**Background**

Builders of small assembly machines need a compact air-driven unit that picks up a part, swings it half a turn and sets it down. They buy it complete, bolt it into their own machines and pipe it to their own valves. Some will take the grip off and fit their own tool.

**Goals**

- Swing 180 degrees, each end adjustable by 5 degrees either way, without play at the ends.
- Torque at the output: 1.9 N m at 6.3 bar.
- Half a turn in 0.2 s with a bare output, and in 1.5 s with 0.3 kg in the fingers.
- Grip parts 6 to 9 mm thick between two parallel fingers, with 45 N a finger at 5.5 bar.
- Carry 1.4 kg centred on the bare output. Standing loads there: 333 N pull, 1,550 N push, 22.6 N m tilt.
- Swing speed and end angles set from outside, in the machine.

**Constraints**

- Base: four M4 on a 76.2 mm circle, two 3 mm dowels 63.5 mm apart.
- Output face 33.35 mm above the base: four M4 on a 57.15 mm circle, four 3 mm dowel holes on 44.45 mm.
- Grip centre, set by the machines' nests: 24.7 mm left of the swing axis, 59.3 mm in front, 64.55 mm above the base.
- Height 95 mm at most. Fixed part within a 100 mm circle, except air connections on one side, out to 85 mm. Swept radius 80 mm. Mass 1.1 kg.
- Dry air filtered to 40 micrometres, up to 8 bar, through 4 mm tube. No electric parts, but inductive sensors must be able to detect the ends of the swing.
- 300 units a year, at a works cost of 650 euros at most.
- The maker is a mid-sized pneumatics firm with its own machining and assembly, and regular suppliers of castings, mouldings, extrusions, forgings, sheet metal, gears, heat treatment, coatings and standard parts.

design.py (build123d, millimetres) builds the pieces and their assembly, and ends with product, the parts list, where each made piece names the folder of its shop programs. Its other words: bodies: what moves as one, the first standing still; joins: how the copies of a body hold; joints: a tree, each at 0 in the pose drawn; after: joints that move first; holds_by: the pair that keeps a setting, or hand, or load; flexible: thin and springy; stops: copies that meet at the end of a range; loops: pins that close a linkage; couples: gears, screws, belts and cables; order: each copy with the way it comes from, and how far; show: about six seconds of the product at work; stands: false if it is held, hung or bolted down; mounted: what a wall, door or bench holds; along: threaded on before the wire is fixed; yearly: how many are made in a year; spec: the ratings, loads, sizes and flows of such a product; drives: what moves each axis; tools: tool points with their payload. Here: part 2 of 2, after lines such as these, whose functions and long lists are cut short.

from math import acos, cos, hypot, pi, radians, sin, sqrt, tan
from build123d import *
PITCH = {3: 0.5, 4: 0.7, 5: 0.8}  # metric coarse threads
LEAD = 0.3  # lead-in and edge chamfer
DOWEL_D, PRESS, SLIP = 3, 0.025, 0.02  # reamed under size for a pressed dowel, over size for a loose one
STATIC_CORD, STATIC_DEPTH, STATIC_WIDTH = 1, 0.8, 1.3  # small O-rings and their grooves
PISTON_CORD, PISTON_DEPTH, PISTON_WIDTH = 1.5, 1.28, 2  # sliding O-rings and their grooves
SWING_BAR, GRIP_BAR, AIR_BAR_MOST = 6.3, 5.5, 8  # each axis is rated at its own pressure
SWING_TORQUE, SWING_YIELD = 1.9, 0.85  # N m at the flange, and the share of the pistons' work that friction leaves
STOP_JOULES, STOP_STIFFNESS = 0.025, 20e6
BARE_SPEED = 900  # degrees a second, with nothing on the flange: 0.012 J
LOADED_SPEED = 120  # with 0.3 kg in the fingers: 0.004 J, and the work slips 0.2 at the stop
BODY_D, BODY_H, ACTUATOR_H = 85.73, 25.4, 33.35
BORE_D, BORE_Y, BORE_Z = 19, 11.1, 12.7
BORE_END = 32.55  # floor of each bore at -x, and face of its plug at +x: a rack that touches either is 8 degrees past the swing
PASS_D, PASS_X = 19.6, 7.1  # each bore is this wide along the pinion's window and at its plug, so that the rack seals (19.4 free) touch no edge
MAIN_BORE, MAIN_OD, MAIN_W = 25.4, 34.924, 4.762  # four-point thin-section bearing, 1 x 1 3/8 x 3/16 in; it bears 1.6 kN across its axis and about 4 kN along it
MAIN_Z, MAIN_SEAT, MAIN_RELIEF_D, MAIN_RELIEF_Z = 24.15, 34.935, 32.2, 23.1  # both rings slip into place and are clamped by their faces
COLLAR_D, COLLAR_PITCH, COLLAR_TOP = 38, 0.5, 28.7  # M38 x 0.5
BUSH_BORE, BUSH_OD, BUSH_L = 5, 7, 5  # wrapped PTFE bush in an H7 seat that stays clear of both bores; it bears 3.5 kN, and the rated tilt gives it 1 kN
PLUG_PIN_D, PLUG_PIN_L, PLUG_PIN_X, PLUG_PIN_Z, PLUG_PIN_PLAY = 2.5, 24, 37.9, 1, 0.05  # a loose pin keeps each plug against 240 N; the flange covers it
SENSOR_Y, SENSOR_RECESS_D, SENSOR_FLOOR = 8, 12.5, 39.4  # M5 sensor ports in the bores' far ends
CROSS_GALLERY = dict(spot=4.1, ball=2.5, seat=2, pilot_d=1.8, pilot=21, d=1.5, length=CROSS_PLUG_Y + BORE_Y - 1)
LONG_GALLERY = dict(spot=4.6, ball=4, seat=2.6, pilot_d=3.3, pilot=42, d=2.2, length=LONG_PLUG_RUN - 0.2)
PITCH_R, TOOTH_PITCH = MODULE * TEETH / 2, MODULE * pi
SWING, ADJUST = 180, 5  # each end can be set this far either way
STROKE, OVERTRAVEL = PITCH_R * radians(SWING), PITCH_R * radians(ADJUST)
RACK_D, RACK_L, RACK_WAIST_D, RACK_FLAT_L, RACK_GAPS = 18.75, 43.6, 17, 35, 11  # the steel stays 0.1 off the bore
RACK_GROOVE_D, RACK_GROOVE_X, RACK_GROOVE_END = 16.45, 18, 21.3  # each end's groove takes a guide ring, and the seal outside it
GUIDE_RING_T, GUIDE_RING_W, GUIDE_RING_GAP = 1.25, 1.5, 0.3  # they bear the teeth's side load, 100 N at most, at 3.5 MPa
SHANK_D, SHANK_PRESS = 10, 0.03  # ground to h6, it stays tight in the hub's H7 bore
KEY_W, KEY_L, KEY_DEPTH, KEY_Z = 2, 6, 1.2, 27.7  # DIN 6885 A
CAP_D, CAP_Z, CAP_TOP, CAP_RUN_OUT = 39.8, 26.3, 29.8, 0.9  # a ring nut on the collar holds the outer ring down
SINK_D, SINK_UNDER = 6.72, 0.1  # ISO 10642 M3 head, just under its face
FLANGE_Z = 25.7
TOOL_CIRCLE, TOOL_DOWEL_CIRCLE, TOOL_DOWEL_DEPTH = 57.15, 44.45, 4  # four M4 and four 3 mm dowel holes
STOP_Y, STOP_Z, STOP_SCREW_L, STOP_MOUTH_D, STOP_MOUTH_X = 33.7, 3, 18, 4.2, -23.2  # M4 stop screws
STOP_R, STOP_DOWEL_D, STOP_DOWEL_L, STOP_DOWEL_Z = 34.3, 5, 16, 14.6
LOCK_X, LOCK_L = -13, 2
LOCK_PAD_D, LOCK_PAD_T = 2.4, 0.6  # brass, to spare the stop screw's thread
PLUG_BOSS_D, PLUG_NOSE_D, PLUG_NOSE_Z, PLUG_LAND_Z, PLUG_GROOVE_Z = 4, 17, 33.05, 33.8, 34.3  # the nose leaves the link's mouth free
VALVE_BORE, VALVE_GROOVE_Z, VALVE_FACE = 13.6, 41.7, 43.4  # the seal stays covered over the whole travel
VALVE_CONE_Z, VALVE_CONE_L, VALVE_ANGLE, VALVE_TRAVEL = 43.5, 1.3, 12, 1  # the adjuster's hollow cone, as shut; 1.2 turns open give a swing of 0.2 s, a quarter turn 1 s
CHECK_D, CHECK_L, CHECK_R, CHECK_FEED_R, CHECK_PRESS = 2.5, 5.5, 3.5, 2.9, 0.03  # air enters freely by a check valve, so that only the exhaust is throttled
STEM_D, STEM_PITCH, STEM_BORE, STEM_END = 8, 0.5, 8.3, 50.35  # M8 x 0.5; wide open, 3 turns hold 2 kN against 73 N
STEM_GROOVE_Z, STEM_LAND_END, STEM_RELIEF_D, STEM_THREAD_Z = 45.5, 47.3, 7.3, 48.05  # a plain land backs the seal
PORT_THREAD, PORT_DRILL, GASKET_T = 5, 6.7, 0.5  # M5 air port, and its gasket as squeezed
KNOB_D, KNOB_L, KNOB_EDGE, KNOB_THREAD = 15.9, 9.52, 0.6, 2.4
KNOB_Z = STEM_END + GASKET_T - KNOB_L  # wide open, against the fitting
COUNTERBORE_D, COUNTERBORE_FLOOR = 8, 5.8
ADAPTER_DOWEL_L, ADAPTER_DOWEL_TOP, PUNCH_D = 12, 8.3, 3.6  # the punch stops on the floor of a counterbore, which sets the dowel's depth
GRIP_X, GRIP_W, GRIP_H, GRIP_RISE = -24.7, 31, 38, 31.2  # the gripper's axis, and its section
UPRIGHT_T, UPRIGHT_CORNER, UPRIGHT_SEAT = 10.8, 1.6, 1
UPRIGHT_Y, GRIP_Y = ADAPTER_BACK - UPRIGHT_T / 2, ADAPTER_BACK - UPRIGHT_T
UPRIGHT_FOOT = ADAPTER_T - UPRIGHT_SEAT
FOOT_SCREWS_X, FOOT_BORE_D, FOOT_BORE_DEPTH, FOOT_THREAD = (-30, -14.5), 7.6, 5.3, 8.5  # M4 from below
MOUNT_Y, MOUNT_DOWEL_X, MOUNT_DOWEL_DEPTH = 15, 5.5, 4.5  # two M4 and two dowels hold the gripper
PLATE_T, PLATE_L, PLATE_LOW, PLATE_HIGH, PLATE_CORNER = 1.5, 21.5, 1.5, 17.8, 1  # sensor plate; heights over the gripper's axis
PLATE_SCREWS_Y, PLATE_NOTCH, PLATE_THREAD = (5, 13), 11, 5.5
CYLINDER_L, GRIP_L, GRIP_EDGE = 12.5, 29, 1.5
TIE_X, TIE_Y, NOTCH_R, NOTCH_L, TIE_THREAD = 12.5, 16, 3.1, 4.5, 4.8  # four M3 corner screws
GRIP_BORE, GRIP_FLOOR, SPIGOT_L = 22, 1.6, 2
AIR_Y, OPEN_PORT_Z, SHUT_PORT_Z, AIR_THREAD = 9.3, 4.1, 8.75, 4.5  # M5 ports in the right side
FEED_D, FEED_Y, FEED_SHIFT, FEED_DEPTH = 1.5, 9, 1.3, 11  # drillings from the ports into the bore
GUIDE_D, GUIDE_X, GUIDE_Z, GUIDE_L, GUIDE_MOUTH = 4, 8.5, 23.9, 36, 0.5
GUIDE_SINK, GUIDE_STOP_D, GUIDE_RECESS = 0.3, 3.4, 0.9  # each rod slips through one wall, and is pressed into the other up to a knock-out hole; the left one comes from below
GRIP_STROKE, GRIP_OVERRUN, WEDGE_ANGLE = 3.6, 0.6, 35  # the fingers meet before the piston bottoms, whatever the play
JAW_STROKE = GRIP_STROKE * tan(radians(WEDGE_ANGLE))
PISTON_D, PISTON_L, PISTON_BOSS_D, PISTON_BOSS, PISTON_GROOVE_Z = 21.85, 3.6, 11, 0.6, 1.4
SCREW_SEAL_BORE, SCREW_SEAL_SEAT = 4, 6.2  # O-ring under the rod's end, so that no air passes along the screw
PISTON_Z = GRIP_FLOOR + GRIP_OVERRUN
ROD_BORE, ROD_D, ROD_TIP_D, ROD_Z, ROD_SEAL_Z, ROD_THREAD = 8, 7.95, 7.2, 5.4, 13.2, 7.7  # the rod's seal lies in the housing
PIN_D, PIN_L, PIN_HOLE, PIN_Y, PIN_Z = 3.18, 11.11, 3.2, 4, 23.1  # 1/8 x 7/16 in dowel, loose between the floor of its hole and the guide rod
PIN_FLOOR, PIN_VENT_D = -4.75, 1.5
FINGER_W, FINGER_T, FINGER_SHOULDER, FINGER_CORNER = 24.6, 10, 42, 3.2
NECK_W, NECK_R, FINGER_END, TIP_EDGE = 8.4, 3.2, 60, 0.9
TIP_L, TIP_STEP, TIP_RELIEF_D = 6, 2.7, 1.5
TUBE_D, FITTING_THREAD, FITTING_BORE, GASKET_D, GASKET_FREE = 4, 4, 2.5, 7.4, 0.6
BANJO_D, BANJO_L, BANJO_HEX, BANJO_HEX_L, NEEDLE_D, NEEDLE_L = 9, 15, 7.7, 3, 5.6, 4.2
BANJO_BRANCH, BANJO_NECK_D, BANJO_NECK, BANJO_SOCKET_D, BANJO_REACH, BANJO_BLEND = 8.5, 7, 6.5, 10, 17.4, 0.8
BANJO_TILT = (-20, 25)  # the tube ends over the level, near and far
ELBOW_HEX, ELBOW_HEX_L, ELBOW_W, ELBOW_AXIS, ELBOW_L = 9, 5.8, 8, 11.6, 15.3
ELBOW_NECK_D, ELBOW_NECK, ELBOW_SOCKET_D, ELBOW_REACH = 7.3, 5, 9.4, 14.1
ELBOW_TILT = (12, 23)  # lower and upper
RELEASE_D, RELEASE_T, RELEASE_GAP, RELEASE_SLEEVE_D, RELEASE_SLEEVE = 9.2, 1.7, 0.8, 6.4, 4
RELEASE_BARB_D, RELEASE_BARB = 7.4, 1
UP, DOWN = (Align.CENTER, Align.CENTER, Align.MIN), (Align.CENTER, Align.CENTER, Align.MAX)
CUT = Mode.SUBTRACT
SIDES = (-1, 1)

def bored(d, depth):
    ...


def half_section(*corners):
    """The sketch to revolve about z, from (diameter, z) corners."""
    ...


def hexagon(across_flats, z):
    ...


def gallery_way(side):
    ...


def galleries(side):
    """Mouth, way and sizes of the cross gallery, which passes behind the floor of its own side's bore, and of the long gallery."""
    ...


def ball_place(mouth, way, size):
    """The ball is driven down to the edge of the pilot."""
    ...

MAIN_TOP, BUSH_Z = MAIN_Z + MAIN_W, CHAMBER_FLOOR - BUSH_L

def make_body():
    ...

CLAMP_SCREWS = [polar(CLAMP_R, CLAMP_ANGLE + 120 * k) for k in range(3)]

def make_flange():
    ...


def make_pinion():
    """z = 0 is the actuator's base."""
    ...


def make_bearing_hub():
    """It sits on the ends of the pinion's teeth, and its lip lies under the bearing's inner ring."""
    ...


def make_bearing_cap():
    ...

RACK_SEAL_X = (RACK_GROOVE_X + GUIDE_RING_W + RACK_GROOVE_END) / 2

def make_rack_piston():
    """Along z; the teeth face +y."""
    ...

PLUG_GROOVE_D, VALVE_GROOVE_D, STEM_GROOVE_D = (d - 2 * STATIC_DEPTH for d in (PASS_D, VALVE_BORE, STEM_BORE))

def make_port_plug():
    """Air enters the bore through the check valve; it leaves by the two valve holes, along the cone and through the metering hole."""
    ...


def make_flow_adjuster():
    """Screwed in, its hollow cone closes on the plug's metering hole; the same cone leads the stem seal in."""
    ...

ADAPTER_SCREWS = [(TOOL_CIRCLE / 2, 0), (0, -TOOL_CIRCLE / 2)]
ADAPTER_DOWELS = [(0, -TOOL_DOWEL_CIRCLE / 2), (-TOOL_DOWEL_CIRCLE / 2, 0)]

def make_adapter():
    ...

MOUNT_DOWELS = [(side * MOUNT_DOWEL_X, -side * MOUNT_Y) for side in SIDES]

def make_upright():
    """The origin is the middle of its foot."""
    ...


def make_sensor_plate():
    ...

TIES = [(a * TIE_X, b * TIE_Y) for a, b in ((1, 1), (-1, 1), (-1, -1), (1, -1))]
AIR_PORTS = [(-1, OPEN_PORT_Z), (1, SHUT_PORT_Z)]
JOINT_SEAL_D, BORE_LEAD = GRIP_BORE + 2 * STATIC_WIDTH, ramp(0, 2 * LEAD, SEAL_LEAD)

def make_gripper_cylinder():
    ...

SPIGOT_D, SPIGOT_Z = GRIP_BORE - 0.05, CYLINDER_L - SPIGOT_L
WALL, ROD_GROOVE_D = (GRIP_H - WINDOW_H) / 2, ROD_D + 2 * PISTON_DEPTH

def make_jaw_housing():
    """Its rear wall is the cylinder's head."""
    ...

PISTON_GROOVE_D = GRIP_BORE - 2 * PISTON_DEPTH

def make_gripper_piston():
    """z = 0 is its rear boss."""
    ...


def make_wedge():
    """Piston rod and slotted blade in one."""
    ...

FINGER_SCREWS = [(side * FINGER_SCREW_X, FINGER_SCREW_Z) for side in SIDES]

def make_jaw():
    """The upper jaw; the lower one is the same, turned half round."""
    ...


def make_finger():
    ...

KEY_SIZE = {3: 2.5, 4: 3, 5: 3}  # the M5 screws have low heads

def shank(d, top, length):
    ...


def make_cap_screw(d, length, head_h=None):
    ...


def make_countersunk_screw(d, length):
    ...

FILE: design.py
def make_button_screw(d, length):
    head_d, head_h = 1.9 * d, 0.55 * d
    with BuildPart() as screw:
        with BuildSketch(Plane.XZ):
            with BuildLine():
                Polyline((head_d / 2, 0.25), (head_d / 2, 0), *[(a / 2, z) for a, z in shank(d, 0, length)], (0, head_h), (0.4 * d, head_h))
                RadiusArc((0.4 * d, head_h), (head_d / 2, 0.25), d)
            make_face()
        revolve(axis=Axis.Z)
        extrude(hexagon(KEY_SIZE[d] - 0.5, head_h), amount=-0.35 * d, mode=CUT)
    return screw.part


def make_set_screw(d, length):
    with BuildPart() as screw:
        revolve(half_section((0, 0), *shank(d, 0, length)), Axis.Z)
        extrude(hexagon(d / 2, 0), amount=-0.6 * min(length, d), mode=CUT)
    return screw.part


def make_ring(bore, outside, height):
    with BuildPart() as ring:
        Cylinder(outside / 2, height, align=UP)
        Hole(bore / 2)
    return ring.part


def make_dowel(d, length):
    """Both ends have the 15 degree lead-in of ISO 8734."""
    lead = d / 6
    tip = d - 2 * lead * tan(radians(15))
    with BuildPart() as dowel:
        revolve(half_section((0, 0), (tip, 0), (d, lead), (d, length - lead), (tip, length), (0, length)), Axis.Z)
    return dowel.part


def make_lock_pad():
    with BuildPart() as pad:
        Cylinder(LOCK_PAD_D / 2, LOCK_PAD_T, align=UP)
    return pad.part


def make_guide_ring():
    """It is scarf cut, springs over the rack's end, and backs the seal."""
    with BuildPart() as ring:
        Cylinder(RACK_GROOVE_D / 2 + GUIDE_RING_T, GUIDE_RING_W)
        Hole(RACK_GROOVE_D / 2)
        Box(RACK_D, GUIDE_RING_GAP, 2 * GUIDE_RING_W, rotation=(45, 0, 0), align=(Align.MAX, Align.CENTER, Align.CENTER), mode=CUT)
    return ring.part


def make_check_valve():
    """It passes air toward z = 0; its ball and spring stay undrawn."""
    with BuildPart() as valve:
        revolve(half_section((CHECK_D / 2, 0), (CHECK_D, 0), (CHECK_D, CHECK_L - LEAD), (CHECK_D - 0.1, CHECK_L), (CHECK_D / 2, CHECK_L), (CHECK_D / 2, CHECK_L - 1), (0, CHECK_L - 1), (0, 1), (CHECK_D / 2, 1)), Axis.Z)
    return valve.part


def make_o_ring(root, bore, cord):
    """Placed in its groove, between the groove's root and the bore, and drawn round although it is squeezed"""
    with BuildPart() as ring:
        Torus((root + bore) / 4, cord / 2)
    return ring.part


def make_ball(d):
    with BuildPart() as ball:
        Sphere(d / 2)
    return ball.part


def make_key():
    with BuildPart() as key:
        with BuildSketch():
            SlotOverall(KEY_L, KEY_W)
        extrude(amount=KEY_W)
    return key.part


MAIN_PITCH, MAIN_BALL, MAIN_BALLS = (MAIN_BORE + MAIN_OD) / 2, 2.38, 23


def make_main_ring(bore, outside):
    with BuildPart() as ring:
        with BuildSketch(Plane.XZ) as section:
            with Locations(((bore + outside) / 4, MAIN_W / 2)):
                Rectangle((outside - bore) / 2, MAIN_W)
            chamfer(section.vertices(), 0.2)
            with Locations((MAIN_PITCH / 2, MAIN_W / 2)):
                Circle(0.52 * MAIN_BALL, mode=CUT)
        revolve(axis=Axis.Z)
    return ring.part


def make_main_balls():
    with BuildPart() as balls:
        with BuildSketch(Plane.XZ):  # cage
            with Locations((MAIN_PITCH / 2, MAIN_W / 2 + 0.2 * MAIN_BALL)):
                Rectangle(0.35 * MAIN_BALL, 0.8 * MAIN_BALL)
        revolve(axis=Axis.Z)
        with Locations((0, 0, MAIN_W / 2)), PolarLocations(MAIN_PITCH / 2, MAIN_BALLS):
            Sphere(MAIN_BALL / 2)
    return balls.part


def make_bush():
    with BuildPart() as bush:
        revolve(half_section((BUSH_BORE + 0.4, 0), (BUSH_OD - 0.4, 0), (BUSH_OD, 0.6), (BUSH_OD, BUSH_L - 0.6), (BUSH_OD - 0.4, BUSH_L), (BUSH_BORE + 0.4, BUSH_L), (BUSH_BORE, BUSH_L - 0.2), (BUSH_BORE, 0.2)), Axis.Z)
        Box(0.15, BUSH_OD, BUSH_L, align=(Align.CENTER, Align.MAX, Align.MIN), mode=CUT)  # the strip's joint
    return bush.part


def tube_socket(z, neck_d, neck, socket_d, reach):
    """The branch of a fitting that takes the tube, along +x at height z."""
    with Locations(Location((0, 0, z), (0, 90, 0))):
        Cylinder(neck_d / 2, neck, align=UP)
        with Locations((0, 0, neck)):
            Cone(neck_d / 2, socket_d / 2, 1, align=UP)
        with Locations((0, 0, reach - 0.8)):
            Cylinder(socket_d / 2, reach - neck - 1.8, align=DOWN)
            Cone(socket_d / 2, socket_d / 2 - 0.6, 0.8, align=UP)
        with Locations((0, 0, reach)):
            bored(RELEASE_SLEEVE_D, RELEASE_SLEEVE)
            with Locations((0, 0, RELEASE_BARB - RELEASE_SLEEVE)):
                bored(RELEASE_BARB_D, RELEASE_BARB + RELEASE_GAP)
            bored(TUBE_D + 0.1, reach - 4)
            bored(FITTING_BORE, reach)


def make_flow_control():
    """Banjo throttle with a one-way seal; its needle stays undrawn. z = 0 is its seat."""
    with BuildPart() as fitting:
        revolve(half_section((0, BANJO_L), (BANJO_D - 0.8, BANJO_L), (BANJO_D, BANJO_L - 0.4), (BANJO_D, 0), *shank(5, 0, FITTING_THREAD)), Axis.Z)
        extrude(hexagon(BANJO_HEX, BANJO_L), amount=BANJO_HEX_L)
        with Locations((0, 0, BANJO_L + BANJO_HEX_L)):
            Cylinder(NEEDLE_D / 2, NEEDLE_L, align=UP)
        chamfer(fitting.faces().sort_by(Axis.Z)[-1].edges(), 0.5)
        with Locations((0, 0, BANJO_L + BANJO_HEX_L + NEEDLE_L)):  # the needle's slotted end lies in a recess
            bored(NEEDLE_D - 2, 0.6)
            Box(NEEDLE_D - 2.2, 0.8, 1.6, align=DOWN, mode=CUT)
        with Locations(Location((0, 0, BANJO_BRANCH), (0, 90, 0))):  # the forged neck blends into the barrel
            Cylinder(BANJO_NECK_D / 2, BANJO_NECK + 1, align=UP)
        fillet(fitting.edges(Select.NEW), BANJO_BLEND)
        tube_socket(BANJO_BRANCH, BANJO_NECK_D, BANJO_NECK, BANJO_SOCKET_D, BANJO_REACH)
        with Locations((0, 0, BANJO_BRANCH + 1.5)):
            bored(FITTING_BORE, BANJO_L)
    return fitting.part


def make_elbow():
    """z = 0 is its seat."""
    with BuildPart() as fitting:
        with BuildSketch(Plane.XY.offset(ELBOW_L)):
            RectangleRounded(ELBOW_W, ELBOW_W, 2.2)
        extrude(amount=ELBOW_HEX_L + 0.4 - ELBOW_L)
        fillet(fitting.faces().sort_by(Axis.Z)[-1].edges(), 1.2)
        revolve(half_section((0, ELBOW_AXIS), (ELBOW_W - 1, ELBOW_AXIS), (ELBOW_W - 1, 0), *shank(5, 0, FITTING_THREAD)), Axis.Z)
        extrude(hexagon(ELBOW_HEX, 0), amount=ELBOW_HEX_L)
        tube_socket(ELBOW_AXIS, ELBOW_NECK_D, ELBOW_NECK, ELBOW_SOCKET_D, ELBOW_REACH)
        with Locations((0, 0, ELBOW_AXIS + 1.5)):
            bored(FITTING_BORE, ELBOW_L + FITTING_THREAD)
    return fitting.part


def make_release_collar():
    """z = 0 is the end of the fitting's socket."""
    top = RELEASE_GAP + RELEASE_T
    with BuildPart() as collar:
        revolve(half_section((TUBE_D + 0.1, -RELEASE_SLEEVE), (RELEASE_SLEEVE_D, -RELEASE_SLEEVE), (RELEASE_BARB_D, RELEASE_BARB - RELEASE_SLEEVE),
                             (RELEASE_SLEEVE_D, RELEASE_BARB - RELEASE_SLEEVE), (RELEASE_SLEEVE_D, RELEASE_GAP), (RELEASE_D, RELEASE_GAP), (RELEASE_D, top), (TUBE_D + 0.1, top)), Axis.Z)
        fillet(collar.faces().sort_by(Axis.Z)[-1].edges(), 0.4)
    return collar.part


# ---- Places
def pointing(at, z_dir, x_dir=None):
    return Plane(origin=at, z_dir=z_dir, x_dir=x_dir).location


def tilted(angle, way):
    """Level along y (way = 1 or -1), raised by angle."""
    return 0, way * cos(radians(angle)), sin(radians(angle))


FLANGE = Pos(0, 0, FLANGE_Z)
TOOLING = Pos(0, 0, ACTUATOR_H)
GRIP_Z = ACTUATOR_H + GRIP_RISE
GRIPPER = Pos(GRIP_X, GRIP_Y, GRIP_Z) * Rot(90, 0, 0)
JAWS = [GRIPPER, GRIPPER * Rot(0, 0, 180)]
RACKS = [pointing((side * STROKE / 2, side * BORE_Y, BORE_Z), (-side, 0, 0), (0, 0, -1)) for side in SIDES]
PLUGS = [pointing((0, side * BORE_Y, BORE_Z), (1, 0, 0), (0, -side, 0)) for side in SIDES]
LOCKS = [FLANGE * pointing((LOCK_X, side * (STOP_Y + 2), STOP_Z), (0, side, 0)) for side in SIDES]
SENSOR_PORTS = [pointing((-SENSOR_FLOOR, side * SENSOR_Y, BORE_Z), (-1, 0, 0)) for side in SIDES]
BANJOS = [pointing((STEM_END + GASKET_T, side * BORE_Y, BORE_Z), (1, 0, 0), tilted(angle, -1)) for side, angle in zip(SIDES, BANJO_TILT)]
ELBOWS = [pointing((GRIP_X + GRIP_W / 2 + GASKET_T, GRIP_Y - z, GRIP_Z + side * AIR_Y), (1, 0, 0), tilted(angle, 1)) for (side, z), angle in zip(AIR_PORTS, ELBOW_TILT)]
BANJO_END, ELBOW_END = Location((BANJO_REACH, 0, BANJO_BRANCH), (0, 90, 0)), Location((ELBOW_REACH, 0, ELBOW_AXIS), (0, 90, 0))
SENSOR_PLATE = pointing((GRIP_X + GRIP_W / 2, GRIP_Y, GRIP_Z), (1, 0, 0), (0, 1, 0))
SEAL_T, SPRING_WASHER_T, WASHER_T = 1, 1.2, 0.8

if __name__ == "__main__":
    rack_piston, port_plug, flow_adjuster, jaw, finger = make_rack_piston(), make_port_plug(), make_flow_adjuster(), make_jaw(), make_finger()
    flow_control, elbow, release_collar = make_flow_control(), make_elbow(), make_release_collar()
    short_set_screw, stop_screw, screw_m4x12 = make_set_screw(3, LOCK_L), make_set_screw(4, STOP_SCREW_L), make_cap_screw(4, 12)
    rack_seal, guide_ring = make_o_ring(RACK_GROOVE_D, BORE_D, PISTON_CORD), make_guide_ring()
    assembly = Compound(children=[
        make_body(),  # Body-1
        *[ball_place(*galleries(side)[0]) * make_ball(CROSS_GALLERY["ball"]) for side in SIDES],  # Cross gallery plug
        *[ball_place(*galleries(side)[1]) * make_ball(LONG_GALLERY["ball"]) for side in SIDES],  # Long gallery plug
        *[place * make_ring(5.3, 9, SEAL_T) for place in SENSOR_PORTS],  # Sensor port seal
        *[place * Pos(0, 0, SEAL_T) * make_cap_screw(5, 6, 3.5) for place in SENSOR_PORTS],  # Sensor port screw
        Pos(0, STOP_R, STOP_DOWEL_Z) * make_dowel(STOP_DOWEL_D, STOP_DOWEL_L),  # Stop dowel-1
        Pos(0, 0, MAIN_Z) * make_main_ring(MAIN_PITCH + 0.6 * MAIN_BALL, MAIN_OD),  # Main bearing outer ring-1
        Pos(0, 0, MAIN_Z) * make_main_balls(),  # Main bearing balls-1
        Pos(0, 0, MAIN_Z) * make_main_ring(MAIN_BORE, MAIN_PITCH - 0.6 * MAIN_BALL),  # Main bearing inner ring-1
        make_bearing_cap(),  # Bearing cap-1
        Pos(0, 0, BUSH_Z) * Rot(0, 0, 45) * make_bush(),  # Lower bush-1
        *[place * rack_piston for place in RACKS],  # Rack piston
        *[place * Pos(0, 0, end * (RACK_GROOVE_X + GUIDE_RING_W / 2)) * guide_ring for place in RACKS for end in SIDES],  # Guide ring
        *[place * Pos(0, 0, end * RACK_SEAL_X) * rack_seal for place in RACKS for end in SIDES],  # Rack seal
        make_pinion(),  # Pinion-1
        pointing((SHANK_D / 2 - KEY_DEPTH, 0, KEY_Z), (1, 0, 0), (0, 0, 1)) * make_key(),  # Pinion key-1
        make_bearing_hub(),  # Bearing hub-1
        FLANGE * make_flange(),  # Flange-1
        *[TOOLING * Pos(x, y, -SINK_UNDER) * make_countersunk_screw(3, 8) for x, y in CLAMP_SCREWS],  # Clamp screw
        *[FLANGE * pointing((-STOP_DOWEL_D / 2 - STOP_SCREW_L, side * STOP_Y, STOP_Z), (-1, 0, 0)) * stop_screw for side in SIDES],  # Stop screw
        *[place * make_lock_pad() for place in LOCKS],  # Lock pad
        *[place * Pos(0, 0, LOCK_PAD_T + LOCK_L) * short_set_screw for place in LOCKS],  # Lock screw
        *[place * Pos(0, 0, LOCK_PAD_T + 2 * LOCK_L) * short_set_screw for place in LOCKS],  # Jam screw
        *[place * port_plug for place in PLUGS],  # Port plug
        *[Pos(PLUG_PIN_X, side * BORE_Y, PLUG_PIN_Z) * make_dowel(PLUG_PIN_D, PLUG_PIN_L) for side in SIDES],  # Plug pin
        *[place * Pos(-CHECK_R, 0, PLUG_NOSE_Z) * make_check_valve() for place in PLUGS],  # Check valve
        *[place * Pos(0, 0, PLUG_GROOVE_Z + STATIC_WIDTH / 2) * make_o_ring(PLUG_GROOVE_D, PASS_D, STATIC_CORD) for place in PLUGS],  # Plug seal
        *[place * Pos(0, 0, VALVE_GROOVE_Z + STATIC_WIDTH / 2) * make_o_ring(VALVE_GROOVE_D, VALVE_BORE, STATIC_CORD) for place in PLUGS],  # Adjuster seal
        *[place * Pos(0, 0, STEM_GROOVE_Z + STATIC_WIDTH / 2) * make_o_ring(STEM_GROOVE_D, STEM_BORE, STATIC_CORD) for place in PLUGS],  # Stem seal
        *[place * Pos(0, 0, KNOB_Z) * flow_adjuster for place in PLUGS],  # Flow adjuster
        *[place * flow_control for place in BANJOS],  # Flow control
        *[place * BANJO_END * release_collar for place in BANJOS],  # Flow control collar
        TOOLING * make_adapter(),  # Adapter-1
        *[TOOLING * Pos(x, y, ADAPTER_DOWEL_TOP - ADAPTER_DOWEL_L) * make_dowel(DOWEL_D, ADAPTER_DOWEL_L) for x, y in ADAPTER_DOWELS],  # Adapter dowel
        *[TOOLING * Pos(x, y, COUNTERBORE_FLOOR) * screw_m4x12 for x, y in ADAPTER_SCREWS],  # Adapter screw
        TOOLING * Pos(GRIP_X, UPRIGHT_Y, UPRIGHT_FOOT) * make_upright(),  # Upright-1
        *[TOOLING * pointing((x, UPRIGHT_Y, FOOT_BORE_DEPTH), (0, 0, -1)) * screw_m4x12 for x in FOOT_SCREWS_X],  # Upright screw
        SENSOR_PLATE * make_sensor_plate(),  # Sensor plate-1
        *[SENSOR_PLATE * Pos(UPRIGHT_T / 2, y, PLATE_T) * make_button_screw(3, 6) for y in PLATE_SCREWS_Y],  # Plate screw
        *[GRIPPER * Pos(x, y, -MOUNT_DOWEL_DEPTH) * make_dowel(DOWEL_D, 8) for x, y in MOUNT_DOWELS],  # Gripper dowel
        *[GRIPPER * Pos(0, side * MOUNT_Y, -UPRIGHT_T - SPRING_WASHER_T) * make_ring(4.1, 7, SPRING_WASHER_T) for side in SIDES],  # Mounting washer
        *[GRIPPER * pointing((0, side * MOUNT_Y, -UPRIGHT_T - SPRING_WASHER_T), (0, 0, -1)) * make_cap_screw(4, 20) for side in SIDES],  # Mounting screw
        GRIPPER * make_gripper_cylinder(),  # Gripper cylinder-1
        GRIPPER * make_jaw_housing(),  # Jaw housing-1
        GRIPPER * Pos(0, 0, CYLINDER_L - STATIC_DEPTH / 2) * make_o_ring(GRIP_BORE, JOINT_SEAL_D - 0.6, STATIC_CORD),  # Joint seal-1
        *[GRIPPER * pointing((x, y, NOTCH_L), (0, 0, -1)) * make_cap_screw(3, 12) for x, y in TIES],  # Corner screw
        GRIPPER * Pos(0, 0, PISTON_Z) * make_gripper_piston(),  # Gripper piston-1
        GRIPPER * Pos(0, 0, PISTON_Z + PISTON_GROOVE_Z + PISTON_WIDTH / 2) * make_o_ring(PISTON_GROOVE_D, GRIP_BORE, PISTON_CORD),  # Piston seal-1
        GRIPPER * pointing((0, 0, PISTON_Z + SINK_UNDER), (0, 0, -1)) * make_countersunk_screw(3, 10),  # Piston screw-1
        GRIPPER * Pos(0, 0, ROD_Z - STATIC_DEPTH / 2) * make_o_ring(SCREW_SEAL_BORE, SCREW_SEAL_BORE + 2 * STATIC_CORD, STATIC_CORD),  # Rod end seal-1
        GRIPPER * make_wedge(),  # Wedge-1
        GRIPPER * Pos(0, 0, ROD_SEAL_Z) * make_o_ring(ROD_D, ROD_GROOVE_D, PISTON_CORD),  # Rod seal-1
        *[GRIPPER * pointing((side * GUIDE_X, side * (GRIP_H / 2 - GUIDE_SINK), GUIDE_Z), (0, -side, 0)) * make_dowel(GUIDE_D, GUIDE_L) for side in SIDES],  # Guide rod
        *[place * jaw for place in JAWS],  # Jaw
        *[place * pointing((PIN_FLOOR, PIN_Y, PIN_Z), (1, 0, 0)) * make_dowel(PIN_D, PIN_L) for place in JAWS],  # Jaw pin
        *[place * finger for place in JAWS],  # Finger
        *[place * pointing((x, FINGER_T, z), (0, 1, 0)) * make_ring(3.1, 6.2, WASHER_T) for place in JAWS for x, z in FINGER_SCREWS],  # Finger washer
        *[place * pointing((x, FINGER_T + WASHER_T, z), (0, 1, 0)) * make_cap_screw(3, 10) for place in JAWS for x, z in FINGER_SCREWS],  # Finger screw
        *[place * elbow for place in ELBOWS],  # Elbow
        *[place * ELBOW_END * release_collar for place in ELBOWS],  # Elbow collar
        *[place * Pos(0, 0, -(GASKET_T + GASKET_FREE) / 2) * make_ring(5, GASKET_D, GASKET_FREE) for place in BANJOS + ELBOWS],  # Port sealing washer
    ])


# ---- Product
def copies(name, count):
    return [f"{name}-{k + 1}" for k in range(count)]


def thread(male, d, start, end, pitch=None):
    return {"male": male, "d": d, "pitch": pitch or PITCH[d], "from": list(start), "to": list(end)}


def made(folder, material, finish, *threads):
    return {"folder": folder, "material": material, "finish": finish, **({"threads": list(threads)} if threads else {})}


def o_ring(size):
    return {"bought": f"ORING {size}", "material": "rubber NBR", "finish": "black rubber"}


def dowel(d, length, finish="ground steel"):
    return {"bought": f"hardened dowel pin {d} m6 x {length}, steel, ISO 8734", "material": "hardened steel, 60 HRC", "finish": finish, "grams": round(0.0061 * d * d * length, 2)}


def put(names, way, travel):
    return {"put": [names] if isinstance(names, str) else names, "from": list(way), "travel": travel}


def in_gripper(x, y, z):
    return list((GRIPPER * Pos(x, y, z)).position)


RIGHT, LEFT, BACK, FRONT, ABOVE, BELOW = (1, 0, 0), (-1, 0, 0), (0, 1, 0), (0, -1, 0), (0, 0, 1), (0, 0, -1)
ALUMINIUM, STEEL, CASE_STEEL = "aluminium 6061-T6", "alloy steel 42CrMo4", "case-hardening steel 16MnCr5"
HARD_COAT, PURPLE, GREY, RUSTY = "#45413a anodised aluminium", "#473d4d anodised aluminium", "#85807a anodised aluminium", "#7a4d2e steel"
MAIN_BEARING = "thin section bearing 25.4 x 34.924 x 4.762, four-point, 1.6 kN"
FLOW_CONTROL = "push-in banjo flow control M5, 4 mm tube, meter-in, 10 bar"  # it slows the first swing after an air failure, when the bores hold no exhaust to throttle
ELBOW = "push-in elbow M5, 4 mm tube, nickel-plated brass, 10 bar"
FITTING_THREADS = [thread(True, 5, (0, 0, 0), (0, 0, -FITTING_THREAD))]
RACK_PUSH = SWING_BAR / 10 * pi / 4 * BORE_D ** 2  # 179 N each: 2.25 N m at the pinion and 1.9 at the flange; 5.5 bar gives 1.96 and 1.7
RACK_TORQUE_MOST = 2 * RACK_PUSH * PITCH_R / 1000 * AIR_BAR_MOST / SWING_BAR
STOP_BLOW = sqrt(2 * STOP_JOULES * STOP_STIFFNESS)
THROTTLE_TURN = 360 * VALVE_TRAVEL / STEM_PITCH
STOP_TURN = 360 * STOP_R * sin(radians(ADJUST)) / PITCH[4]
GRIP_PULL = GRIP_BAR / 10 * pi / 4 * (GRIP_BORE ** 2 - ROD_BORE ** 2)  # 181 N at the rod, 130 N at each jaw, 48 N at the finger tip with a friction of 0.2 on slots and rods
GRIP_PULL_MOST = GRIP_PULL * AIR_BAR_MOST / GRIP_BAR
JAW_PUSH_MOST = GRIP_PULL_MOST / 2 / tan(radians(WEDGE_ANGLE))
RACK_RATIO = radians(PITCH_R)
TIP = in_gripper(0, 0, FINGER_END - TIP_L / 2)
PAIRS = [("near", -1, 1), ("far", 1, 2)]

product = {
    "name": "Pneumatic rotary gripper actuator",
    "yearly": 300,
    "pieces": {
        "Body": made("body", ALUMINIUM, HARD_COAT, thread(True, COLLAR_D, (0, 0, CAP_Z), (0, 0, COLLAR_TOP), COLLAR_PITCH)),
        "Flange": made("flange", ALUMINIUM, HARD_COAT),
        "Pinion": made("pinion", STEEL, "steel"),
        "Rack piston": made("rack_piston", STEEL, "steel"),
        "Bearing hub": made("bearing_hub", "steel C45", "steel"),
        "Bearing cap": made("bearing_cap", STEEL, "steel", thread(False, COLLAR_D, (0, 0, CAP_Z), (0, 0, MAIN_TOP - CAP_RUN_OUT), COLLAR_PITCH)),
        "Port plug": made("port_plug", "aluminium 7075-T6", "black anodised aluminium", thread(True, STEM_D, (0, 0, STEM_THREAD_Z), (0, 0, STEM_END), STEM_PITCH)),
        "Flow adjuster": made("flow_adjuster", ALUMINIUM, "#23232a anodised aluminium", thread(False, STEM_D, (0, 0, KNOB_L - KNOB_THREAD), (0, 0, KNOB_L), STEM_PITCH)),
        "Adapter": made("adapter", ALUMINIUM, PURPLE),
        "Upright": made("upright", ALUMINIUM, PURPLE),
        "Sensor plate": made("sensor_plate", "stainless steel 304", "#bba593 stainless steel"),
        "Gripper cylinder": made("gripper_cylinder", ALUMINIUM, GREY),
        "Jaw housing": made("jaw_housing", ALUMINIUM, GREY),
        "Gripper piston": made("gripper_piston", ALUMINIUM, GREY),
        "Wedge": made("wedge", CASE_STEEL, "steel"),
        "Jaw": made("jaw", CASE_STEEL, "blackened steel"),
        "Finger": made("finger", "steel C45", "#a9aeb4 nickel"),
        "Cross gallery plug": {"bought": "BALL 2.5", "finish": "steel"},
        "Long gallery plug": {"bought": "BALL 4", "finish": "steel"},

        "Sensor port seal": {"bought": "sealing washer M5, 5.3 x 9 x 1", "material": "PA6", "finish": "black plastic", "grams": 0.05},
        "Sensor port screw": {"bought": "low head socket screw DIN 7984 M5x6", "material": "steel 8.8", "finish": "#4d4238 steel", "grams": 2.2, "threads": [thread(True, 5, (0, 0, 0), (0, 0, -6))]},
        "Stop dowel": dowel(STOP_DOWEL_D, STOP_DOWEL_L),
        "Main bearing outer ring": {"bought": MAIN_BEARING, "material": "bearing steel", "finish": "ground steel", "grams": 5.4},
        "Main bearing balls": {"bought": MAIN_BEARING, "material": "steel balls in a brass cage", "finish": "brass", "grams": 1.5},
        "Main bearing inner ring": {"bought": MAIN_BEARING, "material": "bearing steel", "finish": "ground steel", "grams": 4.6},
        "Lower bush": {"bought": "wrapped composite bush 5 x 7 x 5", "material": "mild steel strip with sintered bronze and PTFE lining", "finish": "tin-plated steel", "grams": 0.7},
        "Guide ring": {"bought": "split piston guide ring 19 x 1.25 x 1.5, bronze-filled PTFE", "material": "PTFE", "finish": "#6b4a32 plastic", "grams": 0.3, "flexible": True},
        "Rack seal": o_ring("16x1.5"),
        "Pinion key": {"bought": "parallel key DIN6885 A 2 x 2 x 6, steel C45", "material": "steel C45", "finish": "steel", "grams": 0.18},
        "Clamp screw": {"bought": "ISO10642 M3x8", "finish": "blackened steel"},
        "Stop screw": {"bought": "ISO4026 M4x18", "finish": "blackened steel"},  # with a nylon locking patch, DIN 267-28
        "Lock pad": {"bought": "set piece for M3 set screws, 2.4 x 0.6", "material": "brass", "finish": "brass", "grams": 0.02},
        "Lock screw": {"bought": "ISO4026 M3x2", "finish": "blackened steel"},
        "Jam screw": {"bought": "ISO4026 M3x2", "finish": "blackened steel"},
        "Plug pin": dowel(PLUG_PIN_D, PLUG_PIN_L),
        "Check valve": {"bought": "press-in insert check valve 2.5 x 5.5, opens at 0.1 bar, 10 bar", "material": "stainless steel", "finish": "stainless steel", "grams": 0.12},
        "Plug seal": o_ring("17.5x1"),
        "Adjuster seal": o_ring("11.5x1"),
        "Stem seal": o_ring("6.5x1"),
        "Flow control": {"bought": FLOW_CONTROL, "material": "brass", "finish": "nickel", "grams": 14, "threads": FITTING_THREADS},
        "Flow control collar": {"bought": FLOW_CONTROL, "material": "pom", "finish": "#109a62 plastic", "grams": 0.25},
        "Adapter dowel": dowel(DOWEL_D, ADAPTER_DOWEL_L, "#86693a steel"),
        "Adapter screw": {"bought": "ISO4762 M4x12", "finish": RUSTY},
        "Upright screw": {"bought": "ISO4762 M4x12", "finish": "blackened steel"},
        "Plate screw": {"bought": "ISO7380 M3x6", "finish": "stainless steel"},
        "Gripper dowel": dowel(DOWEL_D, 8),
        "Mounting washer": {"bought": "spring washer DIN 7980 M4, 4.1 x 7 x 1.2", "material": "spring steel", "finish": "zinc steel", "grams": 0.23},  # drawn without its split
        "Mounting screw": {"bought": "ISO4762 M4x20", "finish": "#85705f steel"},
        "Joint seal": o_ring("22x1"),
        "Corner screw": {"bought": "ISO4762 M3x12", "finish": "stainless steel"},
        "Piston seal": o_ring("19x1.5"),
        "Piston screw": {"bought": "ISO10642 M3x10", "finish": "stainless steel"},
        "Rod seal": o_ring("7.5x1.5"),
        "Rod end seal": o_ring("4x1"),
        "Guide rod": dowel(GUIDE_D, GUIDE_L),
        "Jaw pin": {**dowel(PIN_D, PIN_L), "bought": "hardened dowel pin 1/8 x 7/16 in, steel, ASME B18.8.2"},
        "Finger washer": {"bought": "spring washer DIN 127 M3, 3.1 x 6.2 x 0.8", "material": "spring steel", "finish": "zinc steel", "grams": 0.13},  # drawn without its split
        "Finger screw": {"bought": "ISO4762 M3x10", "finish": RUSTY},
        "Port sealing washer": {"bought": "port gasket M5, 5 x 7.4 x 0.6", "material": "rubber NBR", "finish": "black rubber", "grams": 0.02},  # sold with the fitting; NBR on a steel core
        "Elbow": {"bought": ELBOW, "material": "brass", "finish": "nickel", "grams": 11, "threads": FITTING_THREADS},
        "Elbow collar": {"bought": ELBOW, "material": "pom", "finish": "#109a62 plastic", "grams": 0.25},
    },
    "bodies": {
        "base": ["Body-1"],
        "turntable": ["Flange-1", "Pinion-1", "Pinion key-1", "Bearing hub-1", *copies("Clamp screw", 3), "Main bearing inner ring-1", *copies("Lock pad", 2),
                      *copies("Lock screw", 2), *copies("Jam screw", 2), "Adapter-1", *copies("Adapter dowel", 2), *copies("Adapter screw", 2), "Upright-1", *copies("Upright screw", 2), "Sensor plate-1",
                      *copies("Plate screw", 2), *copies("Gripper dowel", 2), *copies("Mounting washer", 2), *copies("Mounting screw", 2), "Gripper cylinder-1", "Jaw housing-1",
                      "Joint seal-1", "Rod seal-1", *copies("Corner screw", 4), *copies("Guide rod", 2), *copies("Elbow", 2), *copies("Elbow collar", 2), "Port sealing washer-3", "Port sealing washer-4"],
        "near rack": ["Rack piston-1", "Guide ring-1", "Guide ring-2", "Rack seal-1", "Rack seal-2"],
        "far rack": ["Rack piston-2", "Guide ring-3", "Guide ring-4", "Rack seal-3", "Rack seal-4"],
        "near stop": ["Stop screw-1"],
        "far stop": ["Stop screw-2"],
        "near adjuster": ["Flow adjuster-1"],
        "far adjuster": ["Flow adjuster-2"],
        "wedge": ["Wedge-1", "Rod end seal-1", "Gripper piston-1", "Piston seal-1", "Piston screw-1"],
        "upper jaw": ["Jaw-1", "Jaw pin-1", "Finger-1", "Finger washer-1", "Finger washer-2", "Finger screw-1", "Finger screw-2"],
        "lower jaw": ["Jaw-2", "Jaw pin-2", "Finger-2", "Finger washer-3", "Finger washer-4", "Finger screw-3", "Finger screw-4"],
    },
    # The clamp screws, the piston screw and the bearing cap also get threadlocker, which is not listed as a join
    "joins": [
        *[[name, "Body-1", "press"] for name in copies("Cross gallery plug", 2) + copies("Long gallery plug", 2)],
        ["Stop dowel-1", "Body-1", "press"], ["Lower bush-1", "Body-1", "press"], ["Pinion-1", "Bearing hub-1", "press"],
        *[[f"Check valve-{k}", f"Port plug-{k}", "press"] for k in (1, 2)],
        *[[name, "Adapter-1", "press"] for name in copies("Adapter dowel", 2)], *[[name, "Upright-1", "press"] for name in copies("Gripper dowel", 2)],
        *[[name, "Jaw housing-1", "press"] for name in copies("Guide rod", 2)],
    ],
    # The branches of the four fittings swivel on their threads, and are left as set
    "joints": [
        {"name": "swing", "type": "hinge", "on": "base", "moves": "turntable", "at": [0, 0, FLANGE_Z], "axis": ABOVE, "range": [-ADJUST, SWING + ADJUST],
         "after": {"near stop": -STOP_TURN, "far stop": -STOP_TURN}},  # as drawn, the stop screws are set for 0 and 180
        {"name": "near rack", "type": "slide", "on": "base", "moves": "near rack", "at": [0, -BORE_Y, BORE_Z], "axis": RIGHT, "range": [-OVERTRAVEL, STROKE + OVERTRAVEL]},
        {"name": "far rack", "type": "slide", "on": "base", "moves": "far rack", "at": [0, BORE_Y, BORE_Z], "axis": LEFT, "range": [-OVERTRAVEL, STROKE + OVERTRAVEL]},
        {"name": "grip", "type": "slide", "on": "turntable", "moves": "wedge", "at": in_gripper(0, 0, ROD_SEAL_Z), "axis": FRONT, "range": [0, GRIP_STROKE]},
        {"name": "upper jaw", "type": "slide", "on": "turntable", "moves": "upper jaw", "at": in_gripper(GUIDE_X, 0, GUIDE_Z), "axis": ABOVE, "range": [0, JAW_STROKE]},
        {"name": "lower jaw", "type": "slide", "on": "turntable", "moves": "lower jaw", "at": in_gripper(-GUIDE_X, 0, GUIDE_Z), "axis": BELOW, "range": [0, JAW_STROKE]},
        *[{"name": f"{name} throttle", "type": "screw", "on": "base", "moves": f"{name} adjuster", "at": [KNOB_Z, side * BORE_Y, BORE_Z], "axis": LEFT, "pitch": STEM_PITCH,
           "range": [0, THROTTLE_TURN], "holds_by": [f"Adjuster seal-{k}", f"Flow adjuster-{k}"]} for name, side, k in PAIRS],
        # The stop screws have no stops of their own: they are set within this range, with their lock screws loosened
        *[{"name": f"{name} stop", "type": "screw", "on": "turntable", "moves": f"{name} stop", "at": [LOCK_X, side * STOP_Y, FLANGE_Z + STOP_Z], "axis": RIGHT, "pitch": PITCH[4],
           "range": [-STOP_TURN, STOP_TURN], "after": {"swing": SWING / 2}, "holds_by": [f"Lock pad-{k}", f"Stop screw-{k}"]} for name, side, k in PAIRS],
    ],
    "stops": [
        {"joint": "swing", "at": -ADJUST, "between": ["Stop screw-2", "Stop dowel-1"]},
        {"joint": "swing", "at": SWING + ADJUST, "between": ["Stop screw-1", "Stop dowel-1"]},
        {"joint": "grip", "at": 0, "between": ["Finger-1", "Finger-2"]},
        {"joint": "grip", "at": GRIP_STROKE, "between": ["Gripper piston-1", "Jaw housing-1"]},
        *[{"joint": f"{name} throttle", "at": THROTTLE_TURN, "between": [f"Flow adjuster-{k}", f"Port plug-{k}"]} for name, side, k in PAIRS],
        *[{"joint": f"{name} throttle", "at": 0, "between": [f"Flow adjuster-{k}", f"Flow control-{k}"]} for name, side, k in PAIRS],
    ],
    # The racks drive the pinion; they are listed as following it because the swing is the axis
    "couples": [
        {"follows": "near rack", "drive": "swing", "ratio": RACK_RATIO, "between": ["Rack piston-1", "Pinion-1"]},
        {"follows": "far rack", "drive": "swing", "ratio": RACK_RATIO, "between": ["Rack piston-2", "Pinion-1"]},
    ],
    "loops": [{"type": "slot", "between": ["wedge", name], "at": in_gripper(0, side * PIN_Y, PIN_Z), "axis": RIGHT, "along": [0, cos(radians(WEDGE_ANGLE)), side * sin(radians(WEDGE_ANGLE))]}
              for name, side in (("upper jaw", 1), ("lower jaw", -1))],
    # Supply: dry air, 2 to 8 bar, from two 4/2 valves of the host machine, whose guard covers the swing; there are no electric parts, and neither axis holds without air.
    # The far flow control turns the flange anticlockwise, the near one back; the lower elbow opens the fingers, the upper one shuts them.
    # Bores, teeth, slots and guide rods are greased for life with a lithium grease with PTFE, NLGI 2.
    # The swing's torques are net of friction, the grip's forces are those on its piston; the peaks are at 8 bar.
    # The swing's speed is that of the bare flange: the throttles are set to EMPTY_SPEED for this gripper alone, and to LOADED_SPEED for its full payload.
    "drives": [
        {"joint": "swing", "by": ["Body-1", "Rack piston-1"], "rated": SWING_TORQUE, "peak": round(SWING_YIELD * RACK_TORQUE_MOST, 1), "speed": BARE_SPEED, "brake": False},
        {"joint": "grip", "by": ["Gripper cylinder-1", "Gripper piston-1"], "rated": round(GRIP_PULL), "peak": round(GRIP_PULL_MOST), "speed": 60, "brake": False},
    ],
    "tools": [{"on": "Finger-2", "at": TIP, "payload_kg": 0.3}, {"on": "Flange-1", "at": [0, 0, ACTUATOR_H], "payload_kg": 1.4}],  # the first is an estimate, the second the actuator's rating
    # The O-rings are stretched into their grooves, not pushed on straight
    "order": [
        {"put": ["Body-1"]},
        put("Cross gallery plug-1", FRONT, 12), put("Cross gallery plug-2", BACK, 12),
        *[put(name, -gallery_way(side), 12) for name, side in zip(copies("Long gallery plug", 2), SIDES)],
        put(copies("Sensor port seal", 2), LEFT, 10), put(copies("Sensor port screw", 2), LEFT, 15),
        put("Stop dowel-1", ABOVE, 15), put("Lower bush-1", ABOVE, 30),
        {"group": "near piston", "steps": [{"put": ["Rack piston-1"]}, put("Guide ring-1", LEFT, 8), put("Guide ring-2", RIGHT, 8), put("Rack seal-1", LEFT, 6), put("Rack seal-2", RIGHT, 6)]},
        put("@near piston", RIGHT, 80),
        {"group": "far piston", "steps": [{"put": ["Rack piston-2"]}, put("Guide ring-3", RIGHT, 8), put("Guide ring-4", LEFT, 8), put("Rack seal-3", RIGHT, 6), put("Rack seal-4", LEFT, 6)]},
        put("@far piston", RIGHT, 60),
        *[step for k in (1, 2) for step in (
            {"group": f"plug {k}", "steps": [{"put": [f"Port plug-{k}"]}, put(f"Check valve-{k}", LEFT, 8), put(f"Plug seal-{k}", LEFT, 5), put(f"Adjuster seal-{k}", RIGHT, 12), put(f"Stem seal-{k}", RIGHT, 8)]},
            put(f"@plug {k}", RIGHT, 22), put(f"Plug pin-{k}", ABOVE, 28))],
        put(copies("Flow adjuster", 2), RIGHT, 15),
        # Timing: air on the near port drives both racks home, and the pinion drops in with its key 8 degrees clockwise of the ports' line.
        # The main bearing slips in after it, so no press passes through its balls, and a change of seals breaks no press fit. Its cap is tightened to 8 N m.
        {"group": "output", "steps": [{"put": ["Pinion-1"]}, put("Pinion key-1", RIGHT, 8), put("Bearing hub-1", ABOVE, 12)]},
        put("@output", ABOVE, 35),
        put(["Main bearing outer ring-1", "Main bearing balls-1", "Main bearing inner ring-1"], ABOVE, 12), put("Bearing cap-1", ABOVE, 10),
        # With its screws snug, the flange is trued to 0.025 on a dial gauge, within the hub's play in the bearing; then they are tightened to 1.3 N m.
        put("Flange-1", ABOVE, 12), put(copies("Clamp screw", 3), ABOVE, 12),
        put(copies("Stop screw", 2), LEFT, 45),
        *[put(f"{name}-{k}", way, 10) for k, way in ((1, FRONT), (2, BACK)) for name in ("Lock pad", "Lock screw", "Jam screw")],
        put(["Port sealing washer-1", "Port sealing washer-2"], RIGHT, 6),
        put(["Flow control-1", "Flow control collar-1"], RIGHT, 15), put(["Flow control-2", "Flow control collar-2"], RIGHT, 30),
        {"group": "bracket", "steps": [{"put": ["Adapter-1"]}, put(copies("Adapter dowel", 2), ABOVE, 18), put("Upright-1", ABOVE, 10), put(copies("Upright screw", 2), BELOW, 20),
                                       put(copies("Gripper dowel", 2), FRONT, 40)]},
        put("@bracket", ABOVE, 12), put(copies("Adapter screw", 2), ABOVE, 55),
        {"group": "gripper", "steps": [
            {"put": ["Jaw housing-1"]}, put("Rod seal-1", BACK, 8),
            {"group": "jaws", "steps": [{"put": ["Wedge-1"]}, put("Jaw-1", ABOVE, 22), put("Jaw pin-1", RIGHT, 22), put("Jaw-2", BELOW, 22), put("Jaw pin-2", LEFT, 22)]},
            put("@jaws", FRONT, 28), put("Guide rod-1", BELOW, 42), put("Guide rod-2", ABOVE, 42), put("Joint seal-1", BACK, 10),
            {"group": "piston", "steps": [{"put": ["Gripper piston-1"]}, put("Piston seal-1", BACK, 6), put("Rod end seal-1", FRONT, 6)]},
            put("@piston", BACK, 8), put("Piston screw-1", BACK, 14), put("Gripper cylinder-1", BACK, 15), put(copies("Corner screw", 4), BACK, 20),
            put("Finger-1", ABOVE, 22), put(["Finger washer-1", "Finger washer-2"], ABOVE, 12), put(["Finger screw-1", "Finger screw-2"], ABOVE, 22),
            put("Finger-2", BELOW, 22), put(["Finger washer-3", "Finger washer-4"], BELOW, 12), put(["Finger screw-3", "Finger screw-4"], BELOW, 22)]},
        put("@gripper", FRONT, 45),
        put(copies("Mounting washer", 2), BACK, 8), put(copies("Mounting screw", 2), BACK, 28),
        put("Sensor plate-1", RIGHT, 12), put(copies("Plate screw", 2), RIGHT, 12),
        put(["Port sealing washer-3", "Port sealing washer-4"], RIGHT, 6),
        put(["Elbow-1", "Elbow collar-1"], RIGHT, 14), put(["Elbow-2", "Elbow collar-2"], RIGHT, 14),
    ],
    "show": [
        {"move": {"grip": GRIP_STROKE}, "seconds": 0.6}, {"move": {"grip": 0}, "seconds": 0.6}, {"move": {"swing": SWING}, "seconds": SWING / LOADED_SPEED},
        {"move": {"grip": GRIP_STROKE}, "seconds": 0.7}, {"move": {"swing": 0}, "seconds": SWING / LOADED_SPEED}, {"move": {"grip": 0}, "seconds": 0.7},
    ],
    "stands": False,  # in use it is bolted down by its base
    "mounted": ["Body-1"],
    "spec": {
        "grams": 850,
        "flows": [
            # The swing's are its exhausts, which the throttles shut.
            *[{"of": "air", "bar": SWING_BAR, "in": [0.3 - BORE_END, -side * BORE_Y, BORE_Z], "out": list((place * BANJO_END * Pos(0, 0, -RELEASE_SLEEVE - 2)).position),
               "open": {f"{name} throttle": 0}, "shut": {f"{name} throttle": THROTTLE_TURN}, "bore": 0.5} for (name, side, k), place in zip(PAIRS, BANJOS)],
            *[{"of": "air", "bar": GRIP_BAR, "in": list((place * ELBOW_END * Pos(0, 0, -RELEASE_SLEEVE - 2)).position), "out": in_gripper(0, side * FEED_Y, z), "bore": 0.8}
              for side, place, z in zip(SIDES, ELBOWS, (PISTON_Z, SPIGOT_Z - 0.5))],
        ],
        "loads": [{"in": "Body-1", "bar": AIR_BAR_MOST}, {"in": "Gripper cylinder-1", "bar": AIR_BAR_MOST}, {"joint": "swing", "newton_metres": round(RACK_TORQUE_MOST, 1)},
                  {"on": "Stop dowel-1", "newtons": round(STOP_BLOW), "way": RIGHT, "at": [0, STOP_Y, FLANGE_Z + STOP_Z]},
                  {"on": "Flange-1", "newtons": 333, "way": ABOVE, "at": [0, 0, ACTUATOR_H]}, {"on": "Flange-1", "newtons": 1550, "way": BELOW, "at": [0, 0, ACTUATOR_H]},
                  {"on": "Flange-1", "newtons": 22600 / (TOOL_CIRCLE / 2), "way": BELOW, "at": [0, TOOL_CIRCLE / 2, ACTUATOR_H]},  # the rated tilt of 22.6 N m, as one force
                  {"on": "Finger-1", "newtons": round(JAW_PUSH_MOST), "way": ABOVE, "at": TIP}],
        "work": [{"drive": "grip", "by": "fluid", "out": "upper jaw", "travel": round(JAW_STROKE, 1), "newtons": 45, "rated": round(GRIP_PULL)},
                 {"drive": "near rack", "by": "fluid", "out": "swing", "travel": SWING + 2 * ADJUST, "newtons": 1000 * SWING_TORQUE, "rated": round(2 * RACK_PUSH)}],
    },
}
